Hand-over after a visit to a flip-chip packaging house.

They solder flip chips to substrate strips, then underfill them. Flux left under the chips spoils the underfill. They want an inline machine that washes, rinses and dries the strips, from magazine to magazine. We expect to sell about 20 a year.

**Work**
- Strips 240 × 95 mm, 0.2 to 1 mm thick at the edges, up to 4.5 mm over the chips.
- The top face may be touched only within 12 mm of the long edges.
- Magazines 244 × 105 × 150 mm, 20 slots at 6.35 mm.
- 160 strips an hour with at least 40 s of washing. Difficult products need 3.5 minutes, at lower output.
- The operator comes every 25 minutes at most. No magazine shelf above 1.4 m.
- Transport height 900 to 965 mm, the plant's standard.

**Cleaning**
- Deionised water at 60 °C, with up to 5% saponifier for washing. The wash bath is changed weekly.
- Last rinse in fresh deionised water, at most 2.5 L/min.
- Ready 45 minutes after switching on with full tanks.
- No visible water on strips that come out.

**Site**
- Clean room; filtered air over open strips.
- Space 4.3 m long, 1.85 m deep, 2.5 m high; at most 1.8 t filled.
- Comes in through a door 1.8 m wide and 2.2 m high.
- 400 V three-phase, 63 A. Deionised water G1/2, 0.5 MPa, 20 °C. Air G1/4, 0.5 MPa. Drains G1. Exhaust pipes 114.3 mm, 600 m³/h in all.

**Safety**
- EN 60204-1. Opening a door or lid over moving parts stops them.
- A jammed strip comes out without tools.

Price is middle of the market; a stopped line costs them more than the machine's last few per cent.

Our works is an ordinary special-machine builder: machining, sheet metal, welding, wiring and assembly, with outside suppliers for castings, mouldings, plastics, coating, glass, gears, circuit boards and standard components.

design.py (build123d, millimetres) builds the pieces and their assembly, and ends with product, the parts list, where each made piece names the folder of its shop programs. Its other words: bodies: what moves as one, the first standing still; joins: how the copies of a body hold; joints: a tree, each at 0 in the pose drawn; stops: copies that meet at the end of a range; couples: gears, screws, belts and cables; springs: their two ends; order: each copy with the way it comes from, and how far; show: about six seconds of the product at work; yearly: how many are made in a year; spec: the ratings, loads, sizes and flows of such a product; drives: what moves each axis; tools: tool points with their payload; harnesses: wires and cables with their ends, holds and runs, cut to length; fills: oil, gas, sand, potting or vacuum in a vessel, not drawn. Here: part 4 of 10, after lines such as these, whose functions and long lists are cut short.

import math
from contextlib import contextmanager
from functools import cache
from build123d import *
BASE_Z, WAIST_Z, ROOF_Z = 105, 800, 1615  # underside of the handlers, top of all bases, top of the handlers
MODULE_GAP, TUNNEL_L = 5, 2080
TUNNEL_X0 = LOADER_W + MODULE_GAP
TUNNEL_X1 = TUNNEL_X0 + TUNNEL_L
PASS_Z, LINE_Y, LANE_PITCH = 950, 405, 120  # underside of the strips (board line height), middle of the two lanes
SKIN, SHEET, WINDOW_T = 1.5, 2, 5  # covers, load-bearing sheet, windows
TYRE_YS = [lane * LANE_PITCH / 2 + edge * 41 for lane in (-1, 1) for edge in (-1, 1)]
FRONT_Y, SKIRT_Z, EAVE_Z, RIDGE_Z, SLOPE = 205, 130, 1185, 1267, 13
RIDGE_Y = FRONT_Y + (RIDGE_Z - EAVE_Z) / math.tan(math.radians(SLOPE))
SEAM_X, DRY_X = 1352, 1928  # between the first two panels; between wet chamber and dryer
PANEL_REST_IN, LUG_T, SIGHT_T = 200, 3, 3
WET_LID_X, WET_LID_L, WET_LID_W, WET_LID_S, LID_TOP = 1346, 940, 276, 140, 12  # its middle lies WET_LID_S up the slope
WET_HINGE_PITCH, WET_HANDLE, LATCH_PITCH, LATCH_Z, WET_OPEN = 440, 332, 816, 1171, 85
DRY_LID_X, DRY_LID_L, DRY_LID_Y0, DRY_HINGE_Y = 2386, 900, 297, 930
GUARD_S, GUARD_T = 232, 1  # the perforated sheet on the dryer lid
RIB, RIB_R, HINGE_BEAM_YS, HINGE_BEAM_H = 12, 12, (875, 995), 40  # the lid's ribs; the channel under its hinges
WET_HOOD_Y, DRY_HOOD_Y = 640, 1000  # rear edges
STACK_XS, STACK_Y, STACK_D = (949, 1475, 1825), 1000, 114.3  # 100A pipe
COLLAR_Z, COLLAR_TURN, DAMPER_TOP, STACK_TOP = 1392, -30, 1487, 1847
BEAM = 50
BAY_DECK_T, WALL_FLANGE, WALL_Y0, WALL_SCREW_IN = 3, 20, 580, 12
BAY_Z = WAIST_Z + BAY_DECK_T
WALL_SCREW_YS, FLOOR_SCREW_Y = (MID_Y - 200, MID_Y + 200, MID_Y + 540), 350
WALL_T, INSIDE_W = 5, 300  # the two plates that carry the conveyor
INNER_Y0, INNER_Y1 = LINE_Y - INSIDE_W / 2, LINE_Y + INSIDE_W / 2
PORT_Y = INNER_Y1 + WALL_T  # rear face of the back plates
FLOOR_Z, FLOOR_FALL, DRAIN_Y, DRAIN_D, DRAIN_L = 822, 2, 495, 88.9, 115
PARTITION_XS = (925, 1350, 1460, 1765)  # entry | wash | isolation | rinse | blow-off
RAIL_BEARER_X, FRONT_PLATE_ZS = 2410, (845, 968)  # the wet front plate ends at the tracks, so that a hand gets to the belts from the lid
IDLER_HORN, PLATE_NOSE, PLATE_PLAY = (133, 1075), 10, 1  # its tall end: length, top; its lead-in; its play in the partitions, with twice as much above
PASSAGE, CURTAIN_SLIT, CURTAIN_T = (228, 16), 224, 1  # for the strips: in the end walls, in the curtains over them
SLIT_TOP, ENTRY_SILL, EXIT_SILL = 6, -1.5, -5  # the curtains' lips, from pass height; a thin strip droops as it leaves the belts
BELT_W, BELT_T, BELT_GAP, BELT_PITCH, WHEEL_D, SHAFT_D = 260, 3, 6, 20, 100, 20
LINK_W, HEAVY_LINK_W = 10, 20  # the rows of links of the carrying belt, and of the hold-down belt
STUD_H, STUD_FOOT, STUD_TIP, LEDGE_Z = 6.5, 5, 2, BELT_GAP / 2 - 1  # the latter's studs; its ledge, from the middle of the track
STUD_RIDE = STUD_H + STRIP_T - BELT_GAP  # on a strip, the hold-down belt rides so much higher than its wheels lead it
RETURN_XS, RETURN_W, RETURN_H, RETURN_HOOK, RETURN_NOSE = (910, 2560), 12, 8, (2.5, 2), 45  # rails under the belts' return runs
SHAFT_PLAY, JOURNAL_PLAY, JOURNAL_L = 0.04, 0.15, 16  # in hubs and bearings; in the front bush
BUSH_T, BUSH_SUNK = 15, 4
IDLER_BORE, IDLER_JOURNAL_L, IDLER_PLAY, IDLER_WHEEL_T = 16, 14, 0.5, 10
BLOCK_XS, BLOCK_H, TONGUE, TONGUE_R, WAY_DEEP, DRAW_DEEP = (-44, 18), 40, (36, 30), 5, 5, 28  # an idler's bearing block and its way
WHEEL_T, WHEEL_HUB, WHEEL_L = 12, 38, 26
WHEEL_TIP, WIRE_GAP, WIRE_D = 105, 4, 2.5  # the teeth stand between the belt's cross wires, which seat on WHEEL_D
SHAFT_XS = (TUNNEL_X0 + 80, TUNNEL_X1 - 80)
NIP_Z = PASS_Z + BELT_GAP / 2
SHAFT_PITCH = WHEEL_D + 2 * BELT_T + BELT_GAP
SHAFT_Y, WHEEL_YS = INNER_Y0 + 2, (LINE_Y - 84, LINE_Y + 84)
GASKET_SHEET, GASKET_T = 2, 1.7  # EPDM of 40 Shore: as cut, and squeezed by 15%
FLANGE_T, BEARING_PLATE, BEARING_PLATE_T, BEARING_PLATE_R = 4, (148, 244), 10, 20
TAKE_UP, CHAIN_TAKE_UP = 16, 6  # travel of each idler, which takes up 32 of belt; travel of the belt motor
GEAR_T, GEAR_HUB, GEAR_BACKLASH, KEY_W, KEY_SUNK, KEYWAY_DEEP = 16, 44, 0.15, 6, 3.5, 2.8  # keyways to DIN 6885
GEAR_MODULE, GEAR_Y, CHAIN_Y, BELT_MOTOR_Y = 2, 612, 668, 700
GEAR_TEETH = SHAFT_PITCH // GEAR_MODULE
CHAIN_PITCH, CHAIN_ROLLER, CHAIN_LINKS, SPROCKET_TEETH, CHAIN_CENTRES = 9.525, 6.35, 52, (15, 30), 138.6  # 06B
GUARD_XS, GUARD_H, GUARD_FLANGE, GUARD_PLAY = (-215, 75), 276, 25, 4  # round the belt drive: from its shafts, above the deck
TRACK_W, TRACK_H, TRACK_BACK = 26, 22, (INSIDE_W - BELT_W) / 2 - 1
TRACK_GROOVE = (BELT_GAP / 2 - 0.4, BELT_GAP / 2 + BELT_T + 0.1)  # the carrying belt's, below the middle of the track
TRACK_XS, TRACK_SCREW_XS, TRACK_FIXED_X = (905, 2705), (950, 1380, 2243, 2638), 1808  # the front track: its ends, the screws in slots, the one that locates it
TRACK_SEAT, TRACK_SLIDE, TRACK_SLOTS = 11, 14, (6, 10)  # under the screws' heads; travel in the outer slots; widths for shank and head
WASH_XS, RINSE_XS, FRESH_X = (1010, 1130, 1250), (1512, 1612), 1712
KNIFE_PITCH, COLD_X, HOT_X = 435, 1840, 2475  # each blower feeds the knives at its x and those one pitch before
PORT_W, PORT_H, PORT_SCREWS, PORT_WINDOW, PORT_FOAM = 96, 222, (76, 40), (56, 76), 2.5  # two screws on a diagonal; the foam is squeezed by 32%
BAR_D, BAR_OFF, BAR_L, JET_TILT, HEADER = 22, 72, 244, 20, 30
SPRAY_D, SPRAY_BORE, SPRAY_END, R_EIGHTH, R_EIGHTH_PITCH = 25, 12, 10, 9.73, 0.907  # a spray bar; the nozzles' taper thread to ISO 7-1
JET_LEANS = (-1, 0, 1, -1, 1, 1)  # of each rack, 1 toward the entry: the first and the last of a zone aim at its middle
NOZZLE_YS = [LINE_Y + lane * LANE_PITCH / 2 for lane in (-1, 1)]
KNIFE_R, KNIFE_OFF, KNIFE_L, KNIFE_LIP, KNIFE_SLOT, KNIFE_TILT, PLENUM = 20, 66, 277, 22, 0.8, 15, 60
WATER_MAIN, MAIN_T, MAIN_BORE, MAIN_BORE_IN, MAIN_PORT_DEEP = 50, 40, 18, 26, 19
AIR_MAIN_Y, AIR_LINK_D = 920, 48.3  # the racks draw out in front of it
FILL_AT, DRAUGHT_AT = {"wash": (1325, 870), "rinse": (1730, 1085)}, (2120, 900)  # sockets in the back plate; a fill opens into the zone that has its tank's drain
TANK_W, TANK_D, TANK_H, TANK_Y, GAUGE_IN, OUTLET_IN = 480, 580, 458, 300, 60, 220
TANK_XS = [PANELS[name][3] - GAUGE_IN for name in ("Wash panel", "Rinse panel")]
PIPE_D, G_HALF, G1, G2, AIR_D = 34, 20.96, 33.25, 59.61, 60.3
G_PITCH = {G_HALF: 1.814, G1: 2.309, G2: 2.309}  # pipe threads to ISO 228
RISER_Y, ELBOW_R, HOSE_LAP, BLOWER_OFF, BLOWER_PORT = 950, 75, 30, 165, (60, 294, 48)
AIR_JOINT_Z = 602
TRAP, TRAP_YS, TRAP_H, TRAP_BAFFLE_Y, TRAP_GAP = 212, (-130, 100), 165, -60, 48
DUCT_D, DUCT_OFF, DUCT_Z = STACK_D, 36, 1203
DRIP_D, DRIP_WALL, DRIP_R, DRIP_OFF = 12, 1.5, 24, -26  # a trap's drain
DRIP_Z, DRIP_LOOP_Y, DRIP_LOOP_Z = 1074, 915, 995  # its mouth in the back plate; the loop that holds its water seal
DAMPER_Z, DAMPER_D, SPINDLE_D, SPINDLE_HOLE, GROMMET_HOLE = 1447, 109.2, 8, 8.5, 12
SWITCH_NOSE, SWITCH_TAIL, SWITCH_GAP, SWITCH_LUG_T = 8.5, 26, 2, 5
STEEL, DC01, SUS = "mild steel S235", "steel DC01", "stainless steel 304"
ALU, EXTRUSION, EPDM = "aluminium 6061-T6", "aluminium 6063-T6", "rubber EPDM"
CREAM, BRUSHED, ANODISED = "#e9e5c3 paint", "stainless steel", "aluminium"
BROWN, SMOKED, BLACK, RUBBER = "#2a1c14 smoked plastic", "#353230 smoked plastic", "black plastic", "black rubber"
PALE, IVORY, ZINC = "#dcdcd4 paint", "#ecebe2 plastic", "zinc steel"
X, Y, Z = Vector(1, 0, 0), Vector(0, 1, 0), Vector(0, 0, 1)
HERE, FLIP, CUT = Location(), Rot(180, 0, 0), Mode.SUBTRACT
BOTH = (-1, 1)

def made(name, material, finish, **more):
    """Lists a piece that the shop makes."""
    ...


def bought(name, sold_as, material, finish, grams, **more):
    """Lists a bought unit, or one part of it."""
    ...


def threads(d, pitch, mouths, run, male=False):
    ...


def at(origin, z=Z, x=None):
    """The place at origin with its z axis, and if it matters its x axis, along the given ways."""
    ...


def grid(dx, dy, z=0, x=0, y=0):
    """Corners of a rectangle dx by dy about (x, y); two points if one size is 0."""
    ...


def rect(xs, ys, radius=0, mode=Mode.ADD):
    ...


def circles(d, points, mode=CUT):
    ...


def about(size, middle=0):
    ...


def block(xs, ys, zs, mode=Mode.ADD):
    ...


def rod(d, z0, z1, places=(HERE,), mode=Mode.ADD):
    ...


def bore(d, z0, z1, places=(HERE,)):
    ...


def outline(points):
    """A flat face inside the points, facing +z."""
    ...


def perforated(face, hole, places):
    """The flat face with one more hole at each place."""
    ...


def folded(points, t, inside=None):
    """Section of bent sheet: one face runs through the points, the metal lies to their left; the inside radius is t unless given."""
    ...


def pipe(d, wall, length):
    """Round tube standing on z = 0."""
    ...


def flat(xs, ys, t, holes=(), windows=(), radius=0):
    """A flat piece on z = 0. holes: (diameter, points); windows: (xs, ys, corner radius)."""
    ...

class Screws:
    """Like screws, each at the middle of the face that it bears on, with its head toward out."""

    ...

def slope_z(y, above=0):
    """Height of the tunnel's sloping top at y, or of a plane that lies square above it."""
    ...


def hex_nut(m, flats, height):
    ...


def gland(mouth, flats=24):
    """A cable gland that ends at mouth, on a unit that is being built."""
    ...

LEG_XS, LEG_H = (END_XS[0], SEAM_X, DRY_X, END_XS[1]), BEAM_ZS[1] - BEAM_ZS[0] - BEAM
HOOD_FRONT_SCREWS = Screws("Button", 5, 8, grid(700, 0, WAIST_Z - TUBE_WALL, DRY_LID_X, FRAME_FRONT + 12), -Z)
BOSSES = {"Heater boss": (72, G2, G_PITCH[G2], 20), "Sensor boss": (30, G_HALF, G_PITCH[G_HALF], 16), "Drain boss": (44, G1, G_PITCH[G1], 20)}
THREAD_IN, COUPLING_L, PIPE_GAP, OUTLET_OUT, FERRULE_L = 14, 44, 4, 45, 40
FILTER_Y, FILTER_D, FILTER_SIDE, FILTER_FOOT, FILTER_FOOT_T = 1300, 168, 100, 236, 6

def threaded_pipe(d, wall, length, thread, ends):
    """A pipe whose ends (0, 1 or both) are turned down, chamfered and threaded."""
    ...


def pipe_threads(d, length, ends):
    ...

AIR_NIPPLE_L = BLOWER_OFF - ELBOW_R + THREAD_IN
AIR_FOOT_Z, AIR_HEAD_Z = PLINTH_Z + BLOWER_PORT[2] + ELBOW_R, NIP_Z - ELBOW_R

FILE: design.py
@made("Air nipple", SUS, BRUSHED, threads=pipe_threads(G2, AIR_NIPPLE_L, [0]))
def make_air_nipple():
    return threaded_pipe(AIR_D, 3.5, AIR_NIPPLE_L, G2, [0])


@bought("Air elbow", "silicone hose elbow 60, 90 degrees, 200 C, with a band clamp at each end", "silicone", "#2c4c9c rubber", 240)
def make_air_elbow():
    """Its legs run along +x and +y from the origin, where their axes meet."""
    legs = [at((0, 0, 0), way) for way in (X, Y)]
    with BuildPart() as elbow:
        with BuildSketch(Plane.YZ.offset(ELBOW_R)):
            Circle(AIR_D / 2 + 4)
            Circle(AIR_D / 2, mode=CUT)
        revolve(axis=Axis((ELBOW_R, ELBOW_R, 0), -Z), revolution_arc=90)
        with Locations(*[leg * Pos(0, 0, ELBOW_R) for leg in legs]):
            add(pipe(AIR_D + 10, 5, HOSE_LAP))
    return elbow.part


@made("Air riser", SUS, BRUSHED)
def make_air_riser():
    return pipe(AIR_D, 1.5, AIR_JOINT_Z - AIR_FOOT_Z)


def air_canister(d, length, stubs):
    with BuildPart() as part:
        rod(AIR_D, 0, length)
        rod(d, stubs[0], length - stubs[1])
        bore(d - 16, stubs[0] + 4, length - stubs[1] - 4)
        bore(AIR_D - 3, 0, length)
    return part.part


AIR_HEATER_GLAND, AIR_PROBE_GLAND = at((78, 57, 82), Y), at((78, 48, 126), Y)


@bought("Air heater", "in-line air heater 60, 400 V 4 kW, lagged, with thermocouple and limiter", SUS, BRUSHED, 2600)
def make_air_heater():
    with BuildPart() as heater:
        add(air_canister(110, AIR_JOINT_Z - AIR_FOOT_Z, (36, 36)))
        block((50, 100), about(70), (60, 150))  # terminal box
        gland(AIR_HEATER_GLAND)
        gland(AIR_PROBE_GLAND, 15)
    return heater.part


@bought("Air filter", "in-line HEPA capsule 60, H13, 150 C, 200 m3/h", SUS, BRUSHED, 1400)
def make_air_filter():
    return air_canister(120, AIR_HEAD_Z - AIR_JOINT_Z, (36, 86))


@bought("Riser clamp", "riser clamp for pipe 60, two halves, stainless", SUS, BRUSHED, 210)
def make_riser_clamp():
    with BuildPart() as clamp:
        rod(AIR_D + 6, 0, 20)
        block(about(116), about(8), (0, 20))
        rod(11, -9, 9, [at((x, 0, 10), Y) for x in about(94)])  # its bolts
        bore(AIR_D, 0, 20)
    return clamp.part


@bought("Riser sleeve", "silicone hose sleeve 60 x 60, 200 C, with a band clamp at each end", "silicone", "#2c4c9c rubber", 90)
def make_riser_sleeve():
    return pipe(AIR_D + 10, 5, 2 * HOSE_LAP)


# ================================================================ chambers; their sections are drawn in the machine's y and z
SECTION = Plane((0, -FRONT_Y, -WAIST_Z), x_dir=Y, z_dir=X)
SLOPE_AT = Pos(0, FRONT_Y, EAVE_Z) * Rot(SLOPE, 0, 0)
WET_LID_AT, DRY_LID_AT = SLOPE_AT * Pos(WET_LID_X, WET_LID_S, 0), SLOPE_AT * Pos(DRY_LID_X, GUARD_S, 0)
DRY_HATCHES = [DRY_LID_AT, Pos(DRY_LID_X, 740, RIDGE_Z)]
WET_L, DRY_L = DRY_X - TUNNEL_X0, TUNNEL_X1 - DRY_X
SPRAY_XS = (*WASH_XS, *RINSE_XS, FRESH_X)
JET_TILTS = {x: lean * JET_TILT for x, lean in zip(SPRAY_XS, JET_LEANS)}
COLD_XS, HOT_XS = (COLD_X - KNIFE_PITCH, COLD_X), (HOT_X - KNIFE_PITCH, HOT_X)
BACK_PORTS = [*FILL_AT.values(), DRAUGHT_AT]
SHAFT_ZS = about(SHAFT_PITCH, NIP_Z)
RETURN_YS, RETURN_ZS = about(BELT_W - RETURN_W - 2, LINE_Y), (SHAFT_ZS[0] - WHEEL_D / 2 - BELT_T, SHAFT_ZS[1] + WHEEL_D / 2)  # the return runs' outer links and undersides
WET_FLOOR_AT = Pos(TUNNEL_X0, INNER_Y1, FLOOR_Z) * Rot(-FLOOR_FALL, 0, 0)
FLOOR_DRAINS = [(x + OUTLET_IN - TUNNEL_X0, DRAIN_Y - INNER_Y1) for x in TANK_XS]
DECK_FLANGE_SCREWS = Screws("Cap", 6, 12, [(x, PORT_Y + BAY_DECK_T, WAIST_Z + 17) for x in (950, 1890, 2660)], Y)
FLOOR_SCREWS = Screws("Cap", 6, 12, [(x + BEAM / 2 - WALL_SCREW_IN, FLOOR_SCREW_Y, WAIST_Z + SHEET) for x in LEG_XS[2:]])
DRAW_SCREWS = Screws("Cap", 6, 50, [(TUNNEL_X0, y, z) for y in about(INSIDE_W - BUSH_T, LINE_Y) for z in SHAFT_ZS], -X)
DRYER_FLOOR_AT = Pos(DRY_X, INNER_Y0, WAIST_Z)
HOOD_REAR_SCREWS = Screws("Button", 5, 12, [(x + BEAM / 2 - WALL_SCREW_IN, y, RIDGE_Z) for x in LEG_XS[2:] for y in (HINGE_BEAM_YS[0] + 20, DRY_HOOD_Y - 20)])
WET_SWITCH_AT = WET_LID_AT * at((-WET_LID_L / 2 - SWITCH_GAP - SWITCH_NOSE, -90, 11), -X, -Y)
DRY_SWITCH_AT = at((2200, 645, RIDGE_Z - SHEET - SWITCH_LUG_T), -Z, -Y)
HOOD_GROMMET_AT = Pos(TUNNEL_X0 + 45, 612, RIDGE_Z)
LATCH_AT = [at((x, FRONT_Y, LATCH_Z), -Y, Z) for x in about(LATCH_PITCH, WET_LID_X)]


def section_at(x):
    return Pos(x, FRONT_Y, WAIST_Z)


def wall_at(x, y):
    """An upright plate that starts at x, on the base, with its rear face at y."""
    return at((x, y, WAIST_Z), -Y)


def floor_z(y):
    return FLOOR_Z + (INNER_Y1 - y) * math.tan(math.radians(FLOOR_FALL))


def port_screws(x):
    return Screws("Cap", 6, 12, [(x + dx, PORT_Y + GASKET_T + FLANGE_T, NIP_Z + dz) for dx, dz, _ in grid(*PORT_SCREWS)[::3]], Y)


def bearing_plate_screws(x):
    y = PORT_Y + GASKET_T + BEARING_PLATE_T
    return Screws("Cap", 6, 16, [(px, y, z) for px in about(124, x) for z in about(180, NIP_Z)], Y)


def bush_screws(x):
    return Screws("Cap", 5, 16, [(px, INNER_Y0 + BUSH_T - BUSH_SUNK, NIP_Z) for px in about(26, x)], Y)


def track_screws(side):
    """They go in from inside; behind the wet chamber the port gasket closes their holes. The rear track lies end for end."""
    xs = [sum(TRACK_XS) - x if side > 0 else x for x in (TRACK_FIXED_X, *TRACK_SCREW_XS)]
    return Screws("Cap", 5, 16, [(x, LINE_Y + side * (INSIDE_W / 2 - TRACK_SEAT), NIP_Z) for x in xs], Y * -side)


@made("Wet hood", SUS, BRUSHED)
def make_wet_hood():
    place = section_at(TUNNEL_X0)
    with BuildPart() as hood:
        with BuildSketch(SECTION):
            add(folded([(WET_HOOD_Y, RIDGE_Z), (RIDGE_Y, RIDGE_Z), (FRONT_Y, EAVE_Z), (FRONT_Y, WAIST_Z)], SHEET))
        extrude(amount=WET_L)
        with BuildSketch(Plane(place.inverse() * WET_LID_AT)):
            RectangleRounded(WET_LID_L - 36, WET_LID_W - 34, 5)
        extrude(amount=2 * SHEET, both=True, mode=CUT)
        bore(GROMMET_HOLE, -SHEET, 0, [place.inverse() * HOOD_GROMMET_AT])  # for the lid switch's cable
    return hood.part


@made("Dryer hood", DC01, CREAM)
def make_dryer_hood():
    place = section_at(DRY_X + 1)
    with BuildPart() as hood:
        with BuildSketch(SECTION):
            add(folded([(DRY_HOOD_Y, RIDGE_Z), (RIDGE_Y, RIDGE_Z), (FRONT_Y, EAVE_Z), (FRONT_Y, WAIST_Z), (FRONT_Y + 42, WAIST_Z)], SHEET))
        extrude(amount=DRY_L - 1)
        with BuildSketch(*[Plane(place.inverse() * hatch) for hatch in DRY_HATCHES]):  # over the belts, and over their drive
            RectangleRounded(DRY_LID_L - 58, 226, 5)
        extrude(amount=2 * SHEET, both=True, mode=CUT)
        HOOD_FRONT_SCREWS.clear(place)
        HOOD_REAR_SCREWS.clear(place)
    return hood.part


@made("Hinge beam", DC01, CREAM)
def make_hinge_beam():
    """Welded under the hood, with which it makes a closed box that takes the lid's hinges from wall to wall."""
    y0, y1 = (y - DRY_HINGE_Y for y in HINGE_BEAM_YS)
    with BuildPart() as beam:
        with BuildSketch(Plane.YZ.offset(BEAM / 2 + 3)):
            add(folded([(y0, 0), (y0, -HINGE_BEAM_H), (y1, -HINGE_BEAM_H), (y1, 0)], SHEET))
        extrude(amount=DRY_L - BEAM / 2 - WALL_FLANGE - 6)
    return beam.part


LAGGING_T, LAGGING_ZS = 20, (WAIST_Z + 15, EAVE_Z - 10)


@made("Dryer lagging", "foam", "light grey rubber")
def make_dryer_lagging():
    return flat((5, DRY_L - 6), [z - WAIST_Z for z in LAGGING_ZS], LAGGING_T)  # melamine foam, which keeps the hood's front cool


@made("Switch lug", SUS, BRUSHED, threads=threads(12, 1, [(0, 0, 0)], (0, 0, -SWITCH_LUG_T)))
def make_switch_lug():
    return flat((-12, 36), about(22), -SWITCH_LUG_T, [(12, [(0, 0)])], radius=2)  # M12 x 1


@bought("Lid switch", "inductive safety switch M12 x 1, 24 V, 2 OSSD, 0.5 to 4 mm, with lock nut and M8 socket", SUS, BRUSHED, 45, threads=threads(12, 1, [(0, 0, 0)], (0, 0, -SWITCH_NOSE), male=True))
def make_lid_switch():
    with BuildPart() as switch:  # it senses the shut lid's metal
        add(hex_nut(12, 17, 4))
        rod(12, -SWITCH_NOSE, SWITCH_TAIL)
    return switch.part


SHAFT_WINDOW = (WHEEL_D + 6, SHAFT_PITCH + WHEEL_D + 6)

@made("Back plate", SUS, BRUSHED)
def make_back_plate():
    """Runs through both chambers, and carries shafts, spray racks and knives, all of which slide in from behind."""
    place, nip = wall_at(TUNNEL_X0, PORT_Y), NIP_Z - WAIST_Z
    ports = SPRAY_XS + COLD_XS + HOT_XS
    windows = [(about(PORT_WINDOW[0], x - TUNNEL_X0), about(PORT_WINDOW[1], z), 6) for x in ports for z in about(PORT_WINDOW[1] + TRACK_H + 4, nip)]
    windows += [(about(SHAFT_WINDOW[0], x - TUNNEL_X0), about(SHAFT_WINDOW[1], nip), 30) for x in SHAFT_XS]
    holes = [(d, [(x + off - TUNNEL_X0, z - WAIST_Z) for x in STACK_XS]) for d, off, z in ((DUCT_D - 4, DUCT_OFF, DUCT_Z), (DRIP_D + 0.4, DRIP_OFF, DRIP_Z))]
    holes.append((20, [(x - TUNNEL_X0, z - WAIST_Z) for x, z in BACK_PORTS]))
    with BuildPart() as plate:
        add(flat((0, TUNNEL_L), (0, slope_z(INNER_Y1, -SHEET) - WAIST_Z), WALL_T, holes, windows))
        for screws in (*map(port_screws, ports), *map(bearing_plate_screws, SHAFT_XS), DECK_FLANGE_SCREWS, GUARD_SCREWS, track_screws(1)):
            screws.tap(place)
    return plate.part


def idler_ways(x=0, z=0):
    """The slots in which the tongues of the idlers' blocks slide."""
    return [(about(TONGUE[0] + TAKE_UP, x), about(TONGUE[1] + 0.2, level), TONGUE_R) for level in about(SHAFT_PITCH, z)]


@made("Wet front plate", SUS, BRUSHED)
def make_wet_front_plate():
    """Slides nose first through the partitions, and is pushed to the rear of their slots for welding; its tall end carries the idlers."""
    x0, nip, length = TUNNEL_X0 + SHEET, NIP_Z - WAIST_Z, WET_L - 2 * SHEET
    low, high, top = (z - WAIST_Z for z in (*FRONT_PLATE_ZS, IDLER_HORN[1]))
    with BuildPart() as plate:
        with BuildSketch() as side:
            rect((0, length), (low, high))
            chamfer(side.vertices().group_by(Axis.X)[-1], PLATE_NOSE)
            rect((0, IDLER_HORN[0]), (low, top))
            fillet(side.vertices().group_by(Axis.X)[1], PLATE_NOSE)
            for way in idler_ways(SHAFT_XS[0] - x0, nip):
                rect(*way, mode=CUT)
        extrude(amount=WALL_T)
        track_screws(-1).tap(wall_at(x0, INNER_Y0))
    return plate.part


@made("Dryer front plate", SUS, BRUSHED)
def make_dryer_front_plate():
    with BuildPart() as plate:
        add(flat((0, DRY_L), (0, slope_z(INNER_Y0 - WALL_T, -SHEET) - WAIST_Z), WALL_T))
        for screws in (bush_screws(SHAFT_XS[1]), track_screws(-1)):
            screws.tap(wall_at(DRY_X, INNER_Y0))
    return plate.part


def cross_wall(y0, foot, belts, scupper=False, vent=False, hook=0):
    """A wall across a chamber from y0 to the back plate, with slots for the belts or only for the strips.

    foot: the height on which it stands, or None on the wet floor. hook: how far it reaches up into the return rails' notches.
    """
    feet = [foot or floor_z(y) + SHEET for y in (y0, INNER_Y1)]
    with BuildPart() as wall:
        with BuildSketch(SECTION):
            add(outline([(y0, feet[0]), (INNER_Y1, feet[1]), (INNER_Y1, slope_z(INNER_Y1, -SHEET)), (y0 + 3, slope_z(y0 + 3, -SHEET)), (y0, slope_z(y0, -SHEET) - 3)]))
            if belts:
                rect((INNER_Y0, INNER_Y1 + 1), about(TRACK_H + 1, NIP_Z), mode=CUT)
                for z, height in zip(RETURN_ZS, (BELT_T, BELT_T + STUD_H)):
                    rect(about(BELT_W + 8, LINE_Y), (z - 3, z + height + 3), 2, CUT)
                    for y in RETURN_YS:
                        rect(about(RETURN_W + 0.4, y), (z - RETURN_H + hook, z), mode=CUT)
            else:
                rect(about(PASSAGE[0], LINE_Y), about(PASSAGE[1], PASS_Z + 1), 4, CUT)
            if not foot:
                rect((INNER_Y0 - WALL_T - PLATE_PLAY, INNER_Y0), (FRONT_PLATE_ZS[0], FRONT_PLATE_ZS[1] + 2 * PLATE_PLAY), mode=CUT)
                with Locations(Pos(FRONT_Y, EAVE_Z) * Rot(0, 0, SLOPE)):  # room for the lid's pane and its ledge
                    rect(about(PANE_RING[1] + 4, WET_LID_S), (PANE_LEDGE_Z - 2, LID_TOP), 2, CUT)
            if scupper:
                rect((INNER_Y1 - 36, INNER_Y1 - 6), about(24, feet[1]), 5, CUT)
            if vent:
                rect(about(240, LINE_Y), about(70, EAVE_Z - 45), 10, CUT)
        extrude(amount=SHEET)
    return wall.part


@made("Entry wall", SUS, BRUSHED)
def make_entry_wall():
    with BuildPart() as wall:
        add(cross_wall(FRONT_Y + SHEET, WAIST_Z, belts=False))
        DRAW_SCREWS.clear(section_at(TUNNEL_X0))
    return wall.part


@made("Middle wall", SUS, BRUSHED)
def make_middle_wall():
    return cross_wall(FRONT_Y + SHEET, WAIST_Z, belts=True, vent=True)  # the dryer's air passes to the last stack


@made("Exit wall", SUS, BRUSHED)
def make_exit_wall():
    with BuildPart() as wall:
        add(cross_wall(INNER_Y0, WAIST_Z, belts=False))
        with BuildSketch(SECTION):  # tracks and rails slide in through these, which the curtain then covers
            for y in (INNER_Y0, INNER_Y1):
                rect(about(2 * TRACK_W + 2, y), about(TRACK_H + 2, NIP_Z))
            for y in RETURN_YS:
                for z in RETURN_ZS:
                    rect(about(RETURN_W + 2, y), (z - RETURN_H - 1, z + RETURN_HOOK[1] + 2))
        extrude(amount=SHEET, mode=CUT)
    return wall.part


@made("Rail bearer", SUS, BRUSHED)
def make_rail_bearer():
    """Carries a pair of return rails in the dryer; origin at the height of their tops."""
    notches = [(about(RETURN_W + 0.4, y - LINE_Y), (-RETURN_H, 0)) for y in RETURN_YS]
    return flat(about(INSIDE_W), (-33, -3), LUG_T, windows=notches)


def curtain(width, height, sill):
    """Its lips stand clear of the work; the air drawn in between them keeps spray and heat out of the handler; origin at pass height."""
    return flat(about(width), about(height), CURTAIN_T, windows=[(about(CURTAIN_SLIT), (sill, SLIT_TOP), 1)], radius=5)


@made("Entry curtain", "silicone", "light grey rubber")
def make_entry_curtain():
    return curtain(BELT_W, 60, ENTRY_SILL)


@made("Exit curtain", "silicone", "light grey rubber")
def make_exit_curtain():
    return curtain(INSIDE_W + 2 * WALL_T, 260, EXIT_SILL)


@made("Partition", SUS, BRUSHED)
def make_partition():
    return cross_wall(FRONT_Y + SHEET, None, belts=True, scupper=True)


@made("Weir partition", SUS, BRUSHED)
def make_weir_partition():
    return cross_wall(FRONT_Y + SHEET, None, belts=True, hook=RETURN_HOOK[1])  # parts wash water from rinse water


@made("Wet floor", SUS, BRUSHED)
def make_wet_floor():
    return flat((SHEET, WET_L - SHEET), (FRONT_Y + SHEET - INNER_Y1 - 0.2, -0.1), SHEET, [(DRAIN_D + 0.3, FLOOR_DRAINS)])


@made("Dryer floor", SUS, BRUSHED)
def make_dryer_floor():
    with BuildPart() as floor:
        add(flat((0, DRY_L - SHEET), (0, INSIDE_W), SHEET))
        FLOOR_SCREWS.clear(DRYER_FLOOR_AT)
    return floor.part


@made("Drain pipe", SUS, BRUSHED)
def make_drain_pipe():
    return pipe(DRAIN_D, 2, DRAIN_L)


# ================================================================ exhaust; a trap's origin is the middle of the stack's hole in its top
@made("Exhaust duct", SUS, BRUSHED)
def make_exhaust_duct():
    return pipe(DUCT_D, 2, STACK_Y + TRAP_YS[0] - PORT_Y)


@made("Trap trough", SUS, BRUSHED)
def make_trap_trough():
    front, rear = TRAP_YS
    with BuildPart() as trough:
        with BuildSketch(Plane.YZ):
            add(folded([(front, -SHEET), (front, -TRAP_H), (rear, -TRAP_H), (rear, -SHEET)], SHEET))
        extrude(amount=TRAP / 2 - SHEET, both=True)
        fillet(trough.edges().filter_by(Axis.Y).group_by(Axis.Z)[-1], SHEET)
        bore(DUCT_D - 4, 0, SHEET, [at((DUCT_OFF, front, DUCT_Z + SHEET - RIDGE_Z), Y)])
        bore(DRIP_D - 2 * DRIP_WALL, 0, SHEET, [(DRIP_OFF, 0, -TRAP_H)])
    return trough.part


@made("Trap cap", SUS, BRUSHED)
def make_trap_cap():
    with BuildPart() as cap:
        with BuildSketch(Plane.XZ.offset(-TRAP_YS[1])):
            add(folded([(TRAP / 2, -TRAP_H), (TRAP / 2, 0), (-TRAP / 2, 0), (-TRAP / 2, -TRAP_H)], SHEET))
        extrude(amount=TRAP_YS[1] - TRAP_YS[0])
        bore(STACK_D - 4, -SHEET, 0)
    return cap.part


@made("Trap baffle", SUS, BRUSHED)
def make_trap_baffle():
    return flat(about(TRAP - 2 * SHEET), (TRAP_GAP - TRAP_H, -SHEET), SHEET, radius=SHEET)  # the air turns under it and drops its mist


DRIP_WAY = [(y - INNER_Y1, z - DRIP_Z) for y, z in ((INNER_Y1, DRIP_Z), (DRIP_LOOP_Y, DRIP_Z), (DRIP_LOOP_Y, DRIP_LOOP_Z), (STACK_Y, DRIP_LOOP_Z), (STACK_Y, RIDGE_Z - SHEET - TRAP_H))]


@made("Trap drain", SUS, BRUSHED)
def make_trap_drain():
    """From the chamber to the trap's floor, which lies 28 higher; the water in its loop keeps air from being drawn up it."""
    with BuildPart() as tube:
        with BuildLine() as path:
            FilletPolyline(*[(0, y, z) for y, z in DRIP_WAY], radius=DRIP_R)
        with BuildSketch(Plane.XZ):
            Circle(DRIP_D / 2)
            Circle(DRIP_D / 2 - DRIP_WALL, mode=CUT)
        sweep(path=path.line)
    return tube.part


@made("Stack foot", SUS, PALE)
def make_stack_foot():
    return pipe(STACK_D, 2, COLLAR_Z - RIDGE_Z + SHEET)


@bought("Stack collar", "two-piece band clamp for duct 100A, 24 wide, with its two M6 bolts", SUS, PALE, 420)
def make_stack_collar():
    band, width, ears, ear_t = 134, 24, 164, 10
    bolts = [at((x, 0, width / 2), Y) for x in about((band + ears) / 2)]
    with BuildPart() as collar:
        rod(band, 0, width)
        chamfer(collar.edges().filter_by(GeomType.CIRCLE), 2)
        block(about(ears), about(ear_t), (2, width - 2))
        bore(STACK_D, 0, width)
        block(about(ears), about(1), (0, width), CUT)
        rod(6, -12, 12, bolts)
        with Locations(*[bolt * side * Pos(0, 0, ear_t / 2) for bolt in bolts for side in (HERE, FLIP)]):
            add(hex_nut(6, 10, 5))
    return collar.part


@made("Damper tube", SUS, PALE)
def make_damper_tube():
    with BuildPart() as tube:
        add(pipe(STACK_D, 2, DAMPER_TOP - COLLAR_Z))
        for d, way in ((SPINDLE_HOLE, -Y), (GROMMET_HOLE, Y)):
            bore(d, 0, STACK_D, [at((0, 0, DAMPER_Z - COLLAR_Z), way)])
    return tube.part


SPINDLE_L, SPINDLE_SLOT = 122, (1.5, 2)


@made("Damper spindle", SUS, BRUSHED)
def make_damper_spindle():
    with BuildPart() as spindle:  # set from behind with a screwdriver
        rod(SPINDLE_D, 0, SPINDLE_L)
        block(about(SPINDLE_SLOT[0]), about(SPINDLE_D), (SPINDLE_L - SPINDLE_SLOT[1], SPINDLE_L), CUT)
    return spindle.part


@made("Damper blade", SUS, BRUSHED)
def make_damper_blade():
    with BuildPart() as blade:
        rod(DAMPER_D, 0, SKIN)
        block(about(DAMPER_D), (-DAMPER_D / 2, 1.6 - DAMPER_D / 2), (0, SKIN), CUT)  # clears the grommet
    return blade.part


@made("Stack", SUS, PALE)
def make_stack():
    return pipe(STACK_D, 2, STACK_TOP - DAMPER_TOP)


# ================================================================ conveyor
BEARING_Y = PORT_Y + GASKET_T + BEARING_PLATE_T
GEAR_L, SPROCKET_L, SPROCKET_T, KEY_L, SHAFT_FLAT = 28, 25, 5.3, 20, 16
SEAL_D, SEAL_T, BELT_BRACKET_T = 30, 7, 5
KEY_YS = (GEAR_Y + GEAR_L / 2, CHAIN_Y - 10)
BELT_BRACKET_W, BELT_BRACKET_TOP = 140, 50
BELT_MOTOR_AT = at((SHAFT_XS[1] - CHAIN_CENTRES, BELT_MOTOR_Y, SHAFT_ZS[0]), -Y)
BELT_MOTOR_GLAND = at((0, 0, -142), -Z)
BELT_MOTOR_SCREWS = Screws("Button", 8, 20, grid(73.5, 73.5, BELT_BRACKET_T), frame=BELT_MOTOR_AT)
BELT_BRACKET_SCREWS = Screws("Cap", 6, 12, grid(116, 50, BAY_Z + BELT_BRACKET_T, SHAFT_XS[1] - CHAIN_CENTRES, BELT_MOTOR_Y + 55))
FLANGE_BEARING, GEAR_MOTOR = "two-bolt flange bearing with set screw, bore 20, bolts M10 at 90", "brushless gear motor 90 square, 120 W, 230 V, 200:1, 30 N m"


def flange_bearing_screws(x):
    return Screws("Cap", 10, 20, [(px, BEARING_Y + 12, z) for px in about(90, x) for z in SHAFT_ZS], Y)


WIRE_GAPS, WHEEL_SCREW_Z = round(math.pi * (WHEEL_D + WIRE_D) / BELT_PITCH), WHEEL_L / 2
WIRE_BELT = "stainless wire conveyor belt 260 wide, 208 cross wires 2.5 at pitch 20, three rows of links {} wide, {}"
# The belts have 50 of a strip when it leaves the loader's nip, and still 20 when the unloader's nip takes it.
# Between the wheels each stud meets a wire of the carrying belt, so that the thinnest strip is pinched there.
# As no strip slips, the two lanes arrive as they were fed, half a pitch of 300 apart: the second is 5 s from the nip when the first leaves the belts.


def belt_run(length, bays):
    """Cross wires and links as one flat grid"""
    run = Face.make_rect(length, BELT_W)
    for y, width in bays:
        run = perforated(run, Wire.make_rect(BELT_PITCH - WIRE_D, width), [Pos(x + (BELT_PITCH - length) / 2, y) for x in range(0, length, BELT_PITCH)])
    return Solid.extrude(run, Z * BELT_T)


def wire_belt(link_w, ride=0):
    """Its rows of links run along the tracks and between the lanes, clear of the strips. ride: how far its lower run is lifted between the wheels."""
    span, rows = SHAFT_XS[1] - SHAFT_XS[0], sorted((0, *about(BELT_W - link_w)))
    bays = [((a + b) / 2, b - a - link_w) for a, b in zip(rows, rows[1:])]
    low = -WHEEL_D / 2 - BELT_T
    lower_run = [(span - 2 * BELT_PITCH, 0, low + ride), *[(BELT_PITCH, x, low) for x in about(span - BELT_PITCH)]] if ride else [(span, 0, low)]
    with BuildPart() as belt:
        with BuildSketch(Plane.XZ.offset(-BELT_W / 2)):
            SlotCenterToCenter(span, WHEEL_D + 2 * BELT_T)
            SlotCenterToCenter(span, WHEEL_D, mode=CUT)
            Rectangle(span, 2 * WHEEL_D, mode=CUT)
        extrude(amount=BELT_W)
        for y, width in bays:
            block(about(2 * span), about(width, y), about(2 * WHEEL_D), CUT)
        with BuildSketch(Plane.XZ), PolarLocations(span / 2, 2), PolarLocations((WHEEL_D + WIRE_D) / 2 + 0.02, WIRE_GAPS // 2 + 1, -90, 180, endpoint=True):
            Circle(WIRE_D / 2)  # the cross wires that lie in the wheels' gaps
        extrude(amount=BELT_W / 2 - 1, both=True)
        for length, x, z in [(span, 0, WHEEL_D / 2), *lower_run]:
            with Locations((x, 0, z)):
                add(belt_run(length, bays))
    return belt.part


@bought("Mesh belt", WIRE_BELT.format(LINK_W, "spliced"), SUS, BRUSHED, 4800)
def make_mesh_belt():
    return wire_belt(LINK_W)


@bought("Hold-down belt", WIRE_BELT.format(HEAVY_LINK_W, f"solid silicone studs {STUD_H} high on every second wire, in eight lengths joined by hand clips"), SUS, BRUSHED, 7500)
def make_hold_down_belt():
    """Drawn riding on the strips' waste edges, which it holds by its weight; under its wheels the studs are squeezed.

    A joint comes every 520, so that one always lies under each lid; the clips are drawn as links.
    """
    span, radius = SHAFT_XS[1] - SHAFT_XS[0], WHEEL_D / 2 + BELT_T
    wires = [Pos(x - span / 2, 0, 0) for x in range(0, span, 2 * BELT_PITCH)]
    wires += [Pos(span / 2, 0, 0) * Rot(0, 360 * k / WIRE_GAPS, 0) for k in range(0, WIRE_GAPS // 2, 2)]
    wires += [Rot(0, 180, 0) * wire for wire in wires]
    tips = [wire * Pos(0, 0, radius + STUD_H - (STUD_RIDE if wire.z_axis.direction == -Z else 0)) for wire in wires]
    with BuildPart() as stud:
        with BuildSketch(Plane.YZ):
            add(outline([*((y, -STUD_H - BELT_T / 2) for y in about(STUD_FOOT)), *((y, 0) for y in about(STUD_TIP)[::-1])]))
        extrude(amount=STUD_TIP / 2, both=True)
    with BuildPart() as belt:
        add(wire_belt(HEAVY_LINK_W, STUD_RIDE))
        with Locations(*[tip * Pos(0, y) for tip in tips for y in TYRE_YS]):
            add(stud.part)
    return belt.part


@made("Belt wheel", SUS, BRUSHED)
def make_belt_wheel():
    with BuildPart() as wheel:
        with BuildSketch():
            Circle(WHEEL_TIP / 2)
            with PolarLocations(WHEEL_D / 2 + WIRE_GAP, WIRE_GAPS):  # gaps for the cross wires
                SlotOverall(2 * WIRE_GAP, WIRE_GAP, mode=CUT)
        extrude(amount=WHEEL_T / 2, both=True)
        rod(WHEEL_HUB, 0, WHEEL_L - WHEEL_T / 2)
        bore(SHAFT_D, -WHEEL_L, WHEEL_L)
        bore(6, 0, WHEEL_HUB, [at((0, 0, WHEEL_SCREW_Z), Y)])
    return wheel.part


def belt_shaft(end_y, keys):
    """Origin at the front end, which runs in the bush plate; flats take the wheels' set screws."""
    with BuildPart() as shaft:
        rod(SHAFT_D - JOURNAL_PLAY, 0, JOURNAL_L)
        rod(SHAFT_D - SHAFT_PLAY, JOURNAL_L, end_y - SHAFT_Y)
        ends = shaft.edges().filter_by(GeomType.CIRCLE).sort_by(Axis.Z)
        chamfer([ends[0], ends[-1]], 1)
        for y in WHEEL_YS:
            block(about(SHAFT_D), (SHAFT_D / 2 - 1, SHAFT_D), about(SHAFT_FLAT, y + WHEEL_SCREW_Z - SHAFT_Y), CUT)
        for y in keys:
            with BuildSketch(Plane((0, SHAFT_D / 2 - KEY_SUNK, y - SHAFT_Y), x_dir=Z, z_dir=Y)):
                SlotOverall(KEY_L, KEY_W)
            extrude(amount=KEY_W, mode=CUT)
    return shaft.part


IDLER_L = INSIDE_W - 2 * (BUSH_T + IDLER_PLAY)  # between its shoulders
TONGUE_L = WALL_T + GASKET_T + WAY_DEEP


@made("Idler shaft", SUS, BRUSHED)
def make_idler_shaft():
    with BuildPart() as shaft:
        rod(IDLER_BORE - JOURNAL_PLAY, *about(IDLER_L + 2 * IDLER_JOURNAL_L))
        chamfer(shaft.edges().filter_by(GeomType.CIRCLE), 1)
        rod(SHAFT_D, *about(IDLER_L))
    return shaft.part


@made("Idler wheel", SUS, BRUSHED)
def make_idler_wheel():
    return pipe(WHEEL_D, (WHEEL_D - SHAFT_D - 0.2) / 2, IDLER_WHEEL_T)


@made("Take-up block", "PEEK", "#b8a888 plastic")
def make_take_up_block():
    """One end of one idler runs in it. Its tongue slides in the front plate or the idler cover, and a screw through the entry wall draws it against the belt's pull."""
    with BuildPart() as part:
        add(flat(BLOCK_XS, about(BLOCK_H), BUSH_T, radius=3))
        add(flat(*map(about, TONGUE), -TONGUE_L, radius=TONGUE_R))
        bore(IDLER_BORE, -TONGUE_L, BUSH_T)
        bore(DRAW_SCREWS.m, 0, DRAW_DEEP, [at((BLOCK_XS[0], 0, BUSH_T / 2), X)])
    return part.part


@made("Idler cover", SUS, BRUSHED)
def make_idler_cover():
    """Shuts the window through which the idlers go in."""
    with BuildPart() as cover:
        add(flat(*map(about, BEARING_PLATE), BEARING_PLATE_T, radius=BEARING_PLATE_R))
        with BuildSketch():
            for way in idler_ways():
                rect(*way)
        extrude(amount=WAY_DEEP, mode=CUT)
        bearing_plate_screws(0).clear(at((0, PORT_Y + GASKET_T, NIP_Z), Y))
    return cover.part


@made("Bearing gasket", EPDM, RUBBER)
def make_bearing_gasket():
    with BuildPart() as gasket:
        add(flat(*map(about, BEARING_PLATE), GASKET_SHEET, windows=[(*map(about, SHAFT_WINDOW), 30)], radius=BEARING_PLATE_R))
        bearing_plate_screws(0).clear(at((0, PORT_Y, NIP_Z), Y))
    return gasket.part


@made("Upper drive shaft", SUS, BRUSHED)
def make_upper_drive_shaft():
    return belt_shaft(GEAR_Y + GEAR_L + 2, KEY_YS[:1])


@made("Lower drive shaft", SUS, BRUSHED)
def make_lower_drive_shaft():
    return belt_shaft(CHAIN_Y + 5, KEY_YS)


@bought("Shaft key", "parallel key DIN 6885 A 6 x 6 x 20", "steel C45", "steel", 5)
def make_shaft_key():
    with BuildPart() as key:
        with BuildSketch():
            SlotOverall(KEY_L, 6, rotation=90)
        extrude(amount=6)
    return key.part


@made("Bush plate", "PEEK", "#b8a888 plastic")
def make_bush_plate():
    with BuildPart() as plate:
        add(flat(about(50), about(SHAFT_PITCH + 44), BUSH_T, [(SHAFT_D, grid(0, SHAFT_PITCH))], radius=8))
        bush_screws(0).clear(at((0, INNER_Y0, NIP_Z), Y), BUSH_SUNK)
    return plate.part


@made("Bearing plate", SUS, BRUSHED)
def make_bearing_plate():
    place = at((0, PORT_Y + GASKET_T, NIP_Z), Y)
    with BuildPart() as plate:
        add(flat(*map(about, BEARING_PLATE), BEARING_PLATE_T, [(SHAFT_D + 2, grid(0, SHAFT_PITCH))], radius=BEARING_PLATE_R))
        bore(SEAL_D, BEARING_PLATE_T - SEAL_T, BEARING_PLATE_T, grid(0, SHAFT_PITCH))  # seats of the lip seals
        bearing_plate_screws(0).clear(place)
        flange_bearing_screws(0).tap(place)
    return plate.part


@bought("Shaft seal", "radial shaft seal 20 x 30 x 7, FKM", "rubber FKM", RUBBER, 6)
def make_shaft_seal():
    with BuildPart() as seal:
        add(pipe(SEAL_D, (SEAL_D - SHAFT_D + SHAFT_PLAY) / 2, SEAL_T))
        bore(24, 0, 4)
    return seal.part


@bought("Flange bearing", FLANGE_BEARING, "cast iron", "green paint", 388)
def make_flange_bearing():
    with BuildPart() as housing:
        with BuildSketch():
            Circle(30)
            circles(23, grid(90, 0), Mode.ADD)
            for side in BOTH:
                add(outline([(side * x, y) for x, y in ((12.3, 27.3), (49.7, 10.4), (49.7, -10.4), (12.3, -27.3))]))
            circles(12, grid(90, 0))
        extrude(amount=12)
        rod(55, 12, 25.5)
        bore(28.3, 0, 25.5)
    return housing.part


@bought("Flange bearing ring", FLANGE_BEARING, "bearing steel 100Cr6", "bright steel", 72, threads=threads(6, 1, [(0, 14.1, 29.5)], (0, -4.1, 0)))
def make_flange_bearing_ring():
    with BuildPart() as ring:
        rod(28.2, 2.3, 33.3)
        bore(SHAFT_D, 0, 34)
        bore(6, 0, 15, [at((0, 0, 29.5), Y)])
    return ring.part


@made("Edge track", "PVDF", "white plastic")
def make_edge_track():
    """A groove for the carrying belt, and a ledge from which the hold-down belt lifts freely.

    The middle screw locates it; hot, it grows 6 past the outermost ones.
    """
    x0, x1 = TRACK_XS
    with BuildPart() as strip:
        with BuildSketch(Plane.YZ):
            rect((0, TRACK_W), about(TRACK_H))
            rect((TRACK_BACK, TRACK_W), [-z for z in TRACK_GROOVE], mode=CUT)
            rect((TRACK_BACK, TRACK_W), (LEDGE_Z, TRACK_H), mode=CUT)
        extrude(amount=x1 - x0)
        for width, y in zip(TRACK_SLOTS, (0, TRACK_SEAT)):
            with BuildSketch(Plane.XZ.offset(-y)):
                circles(width, [(TRACK_FIXED_X - x0, 0)], Mode.ADD)
                with Locations(*[(x - x0, 0) for x in TRACK_SCREW_XS]):
                    SlotCenterToCenter(TRACK_SLIDE, width)
            extrude(amount=-TRACK_W, mode=CUT)
    return strip.part


@made("Return rail", "PEEK", "#b8a888 plastic")
def make_return_rail():
    """Holds a return run's links 3 clear of the walls. Origin on its top, over the notch by which it hooks on the weir."""
    x0, x1 = (x - PARTITION_XS[2] - SHEET / 2 for x in RETURN_XS)
    nose = RETURN_H * math.tan(math.radians(RETURN_NOSE))
    with BuildPart() as rail:
        with BuildSketch(Plane.XZ):
            add(outline([(x0, -RETURN_H), (x1, -RETURN_H), (x1 - nose, 0), (x0 + nose, 0)]))
            rect(about(RETURN_HOOK[0]), (-RETURN_H, RETURN_HOOK[1] - RETURN_H), mode=CUT)
        extrude(amount=RETURN_W / 2, both=True)
    return rail.part


@made("Belt gear", "alloy steel 42CrMo4", "blackened steel")
def make_belt_gear():
    pitch_r, pressure = GEAR_MODULE * GEAR_TEETH / 2, math.radians(20)

    def flank(r, side):
        angle = math.acos(pitch_r * math.cos(pressure) / r)
        half = (math.pi * GEAR_MODULE / 2 - GEAR_BACKLASH) / (2 * pitch_r) + math.tan(pressure) - pressure - math.tan(angle) + angle
        return r * math.cos(half), side * r * math.sin(half)

    root, tip = pitch_r - 1.25 * GEAR_MODULE, pitch_r + GEAR_MODULE
    with BuildSketch() as tooth:
        with BuildLine():
            for side in BOTH:
                ThreePointArc(*[flank(r, side) for r in (root, pitch_r, tip)])
            Line(flank(tip, -1), flank(tip, 1))
            Polyline(flank(root, 1), (root - 3, 0), flank(root, -1))
        make_face()
    with BuildPart() as gear:
        with BuildSketch():
            Circle(root)
            with PolarLocations(0, GEAR_TEETH, 90 + 90 / GEAR_TEETH):  # a quarter pitch off the keyway, so that two alike mesh
                add(tooth.sketch)
        extrude(amount=GEAR_T)
        rod(GEAR_HUB, GEAR_T, GEAR_L)
        bore(SHAFT_D, 0, GEAR_L)
        block(about(KEY_W), (0, SHAFT_D / 2 + KEYWAY_DEEP), (0, GEAR_L), CUT)
        bore(6, 0, GEAR_HUB, [at((0, 0, 21), Y)])
    return gear.part


def chain_pins():
    """Where the pins lie: the motor's sprocket is at the origin, the shaft's along +x."""
    n1, n2 = SPROCKET_TEETH
    r1, r2 = (CHAIN_PITCH / 2 / math.sin(math.pi / n) for n in SPROCKET_TEETH)
    lean = math.degrees(math.asin((r1 - r2) / CHAIN_CENTRES))
    run, wrap, far = CHAIN_CENTRES * math.cos(math.radians(lean)) / CHAIN_PITCH, n2 * (0.5 - lean / 180), X * CHAIN_CENTRES
    pins = []
    for s in range(CHAIN_LINKS):
        if s < run:
            pins.append(Vector(s * CHAIN_PITCH, r1).rotate(Axis.Z, -lean))
        elif s < run + wrap:
            pins.append(far + Vector(0, r2).rotate(Axis.Z, -lean - (s - run) * 360 / n2))
        elif s < 2 * run + wrap:
            pins.append(far + Vector((run + wrap - s) * CHAIN_PITCH, -r2).rotate(Axis.Z, lean))
        else:
            pins.append(Vector(0, -r1).rotate(Axis.Z, lean - (s - 2 * run - wrap) * 360 / n1))
    return pins


def sprocket(teeth, d, key, pin):
    """pin: where one roller lies, seen from the axis."""
    r = CHAIN_PITCH / 2 / math.sin(math.pi / teeth)
    with BuildPart() as part:
        with BuildSketch():
            Circle(r + 1.5)
            with PolarLocations(r + 1, teeth, math.degrees(math.atan2(pin.Y, pin.X))):
                Circle(CHAIN_ROLLER / 2 + 1, mode=CUT)
        extrude(amount=SPROCKET_T / 2, both=True)
        rod(d + 19, 0, SPROCKET_L - SPROCKET_T / 2)
        bore(d, -SPROCKET_L, SPROCKET_L)
        block(about(key), (0, d / 2 + key / 2 - 0.2), about(2 * SPROCKET_L), CUT)
        bore(6, 0, d + 10, [at((0, 0, 14), Y)])
    return part.part


@bought("Motor sprocket", "sprocket 06B, 15 teeth, bore 15, keyed", "steel C45", "blackened steel", 140, threads=threads(6, 1, [(0, 17, 14)], (0, -7.2, 0)))
def make_motor_sprocket():
    pin = chain_pins()[0]
    return sprocket(SPROCKET_TEETH[0], 15, 5, Vector(-pin.X, pin.Y))


@bought("Shaft sprocket", "sprocket 06B, 30 teeth, bore 20, keyed", "steel C45", "blackened steel", 400, threads=threads(6, 1, [(0, 19.5, 14)], (0, -6.7, 0)))
def make_shaft_sprocket():
    return sprocket(SPROCKET_TEETH[1], SHAFT_D, 6, chain_pins()[CHAIN_LINKS // 2] - X * CHAIN_CENTRES)


@bought("Drive chain", "roller chain 06B-1, 52 links", "steel", "steel", 200)
def make_drive_chain():
    pins = chain_pins()
    outward = [Z.cross(b - a).normalized() * 4 for a, b in zip(pins[-1:] + pins, pins[1:] + pins[:1])]
    with BuildPart() as chain:
        for z in (-5.4, 2.9):
            with BuildSketch(Plane.XY.offset(z)):
                add(outline([p + n for p, n in zip(pins, outward)]))
                add(outline([p - n for p, n in zip(pins, outward)]), mode=CUT)
            extrude(amount=2.5)
        rod(CHAIN_ROLLER, -3, 3, pins)
    return chain.part


@bought("Belt motor", GEAR_MOTOR, "aluminium and steel", "grey paint", 3600, threads=threads(8, 1.25, grid(73.5, 73.5), (0, 0, -18)))
def make_belt_motor():
    with BuildPart() as motor:
        add(flat(about(90), about(90), -72, radius=6))
        rod(86, -125, -72)
        gland(BELT_MOTOR_GLAND, 19)
        rod(40, 0, 4)
        bore(8, -18, 0, grid(73.5, 73.5))
        bore(15.1, -50, 4)
    return motor.part


@bought("Belt motor shaft", GEAR_MOTOR, "steel C45", "steel", 125)
def make_belt_motor_shaft():
    with BuildPart() as shaft:
        rod(15, -50, 38)
        block(about(5), (0, 9.5), (10, 36))  # key
    return shaft.part


@made("Belt motor bracket", STEEL, CREAM)
def make_belt_motor_bracket():
    foot = BAY_Z - SHAFT_ZS[0]
    with BuildPart() as bracket:
        with BuildSketch(Plane.YZ):
            add(folded([(BELT_BRACKET_TOP, BELT_BRACKET_T), (foot, BELT_BRACKET_T), (foot, -95)], BELT_BRACKET_T))
        extrude(amount=BELT_BRACKET_W / 2, both=True)
        bore(40.2, 0, BELT_BRACKET_T)
        BELT_MOTOR_SCREWS.clear(BELT_MOTOR_AT)
        BELT_BRACKET_SCREWS.slots(BELT_MOTOR_AT, CHAIN_TAKE_UP)  # to tighten the chain
    return bracket.part


GUARD_AT = Pos(SHAFT_XS[1], PORT_Y, BAY_Z)
GUARD_SCREWS = Screws("Button", 5, 8, [(x, SKIN, GUARD_H + 15) for x in about(200, sum(GUARD_XS) / 2)], Y, GUARD_AT)


@made("Drive guard", SUS, BRUSHED)
def make_drive_guard():
    """With back plate, deck, motor bracket and the bay's end wall it shuts gears and chain in; no gap passes a finger."""
    (x0, x1), depth, relief = GUARD_XS, BELT_MOTOR_Y - PORT_Y, 2.5 * SKIN
    with BuildPart() as guard:
        with BuildSketch(Plane.YZ.offset(x0 + relief)):
            add(folded([(depth, GUARD_PLAY), (depth, GUARD_H), (SKIN, GUARD_H), (SKIN, GUARD_H + GUARD_FLANGE)], SKIN))
        extrude(amount=x1 - x0 - relief)
        with BuildSketch(Plane.XZ.offset(relief - depth)):
            add(folded([(x0 + 2 * relief, GUARD_H), (x0, GUARD_H), (x0, GUARD_PLAY)], SKIN))
        extrude(amount=depth - relief - BAY_DECK_T - GUARD_PLAY)
        bracket_x, bracket_z = BELT_BRACKET_W / 2 - CHAIN_CENTRES, SHAFT_ZS[0] + BELT_BRACKET_TOP - BAY_Z
        block((x0, bracket_x + GUARD_PLAY), (depth - SKIN, depth), (0, bracket_z + GUARD_PLAY), CUT)
        block((x1 - WALL_FLANGE, x1), about(SHEET + 2 * GUARD_PLAY, WALL_Y0 + SHEET / 2 - PORT_Y), (0, GUARD_H), CUT)  # clears the end wall's flange
        GUARD_SCREWS.clear(GUARD_AT)
    return guard.part


# ================================================================ spray racks, air knives and their mains
HEADER_L, PLENUM_L = 2 * BAR_OFF + 36, 2 * KNIFE_OFF + 48
FLANGE_Y, WATER_MAIN_Y = PORT_Y + GASKET_T + FLANGE_T, FILTER_Y - FILTER_SIDE - MAIN_T
AIR_SPIGOT_L = round((AIR_MAIN_Y - FLANGE_Y - PLENUM - SHEET - PIPE_GAP) / 2)
SPIGOT_END = PLENUM + SHEET + AIR_SPIGOT_L  # behind a flange
COUPLING_Y, SOCKET_Y = FLANGE_Y + HEADER + COUPLING_L, PORT_Y + BOSSES["Sensor boss"][3]  # the mouths that take the hoses
CHANNEL_W, HEADER_BACK = BAR_D + 4, 8
WATER_LOOPS = {"Wash main": (WASH_XS, TANK_XS[0] + OUTLET_IN), "Rinse main": (RINSE_XS, TANK_XS[1] + OUTLET_IN)}  # racks, inlet
KNIFE_SLEEVE_L, MAIN_END = 48, 42  # a main runs on so far past its outer racks


def port_plate(t, holes=(), windows=()):
    return flat(about(PORT_W), about(PORT_H), t, [(6.6, grid(*PORT_SCREWS)[1:3]), *holes], windows, radius=5)


PORT_OPENING = about(2 * PORT_WINDOW[1] + TRACK_H + 4)


@made("Port gasket", "foam", RUBBER)
def make_port_gasket():
    """One sheet of closed-cell EPDM under the flanges of all racks and knives; it holds back only splash, and hand screws seat it."""
    xs = sorted(x - TUNNEL_X0 for x in SPRAY_XS + COLD_XS + HOT_XS)
    holes = [(6.6, [p for x in xs for p in grid(*PORT_SCREWS, x=x)[1:3]]), (36, [(x - TUNNEL_X0, NIP_Z - z) for x, z in BACK_PORTS])]
    return flat((xs[0] - PORT_W / 2, xs[-1] + PORT_W / 2), about(PORT_H), PORT_FOAM, holes, [(about(PORT_WINDOW[0], x), PORT_OPENING, 6) for x in xs], radius=5)

@made("Rack flange", SUS, BRUSHED)
def make_rack_flange():
    return port_plate(FLANGE_T, [(SPRAY_D + 0.2, grid(0, 2 * BAR_OFF))])


@made("Knife flange", SUS, BRUSHED)
def make_knife_flange():
    return port_plate(FLANGE_T, [(2 * KNIFE_R - 4, grid(0, 2 * KNIFE_OFF))])


@made("Rack header", SUS, BRUSHED, threads=threads(G_HALF, G_PITCH[G_HALF], [(0, BAR_OFF, HEADER)], (0, 0, -HEADER_BACK)))
def make_rack_header():
    with BuildPart() as header:
        add(flat(about(HEADER + 5), about(HEADER_L), HEADER, [(G_HALF, [(0, BAR_OFF)])]))
        with BuildSketch():  # the channel to both bars, closed by the flange
            SlotCenterToCenter(2 * BAR_OFF, CHANNEL_W, rotation=90)
        extrude(amount=HEADER - HEADER_BACK, mode=CUT)
    return header.part


NOZZLE_ZS = [round(y - FLANGE_Y + BAR_L) for y in NOZZLE_YS]


@made("Spray bar", SUS, BRUSHED)
def make_spray_bar():
    """Drilled from the solid: its wall gives each nozzle six whole threads."""
    with BuildPart() as bar:
        rod(SPRAY_D, 0, BAR_L)
        bore(SPRAY_BORE, SPRAY_END, BAR_L)
        bore(R_EIGHTH, 0, SPRAY_D, [at((0, 0, z), -Y) for z in NOZZLE_ZS])  # Rc 1/8, drawn parallel
    return bar.part
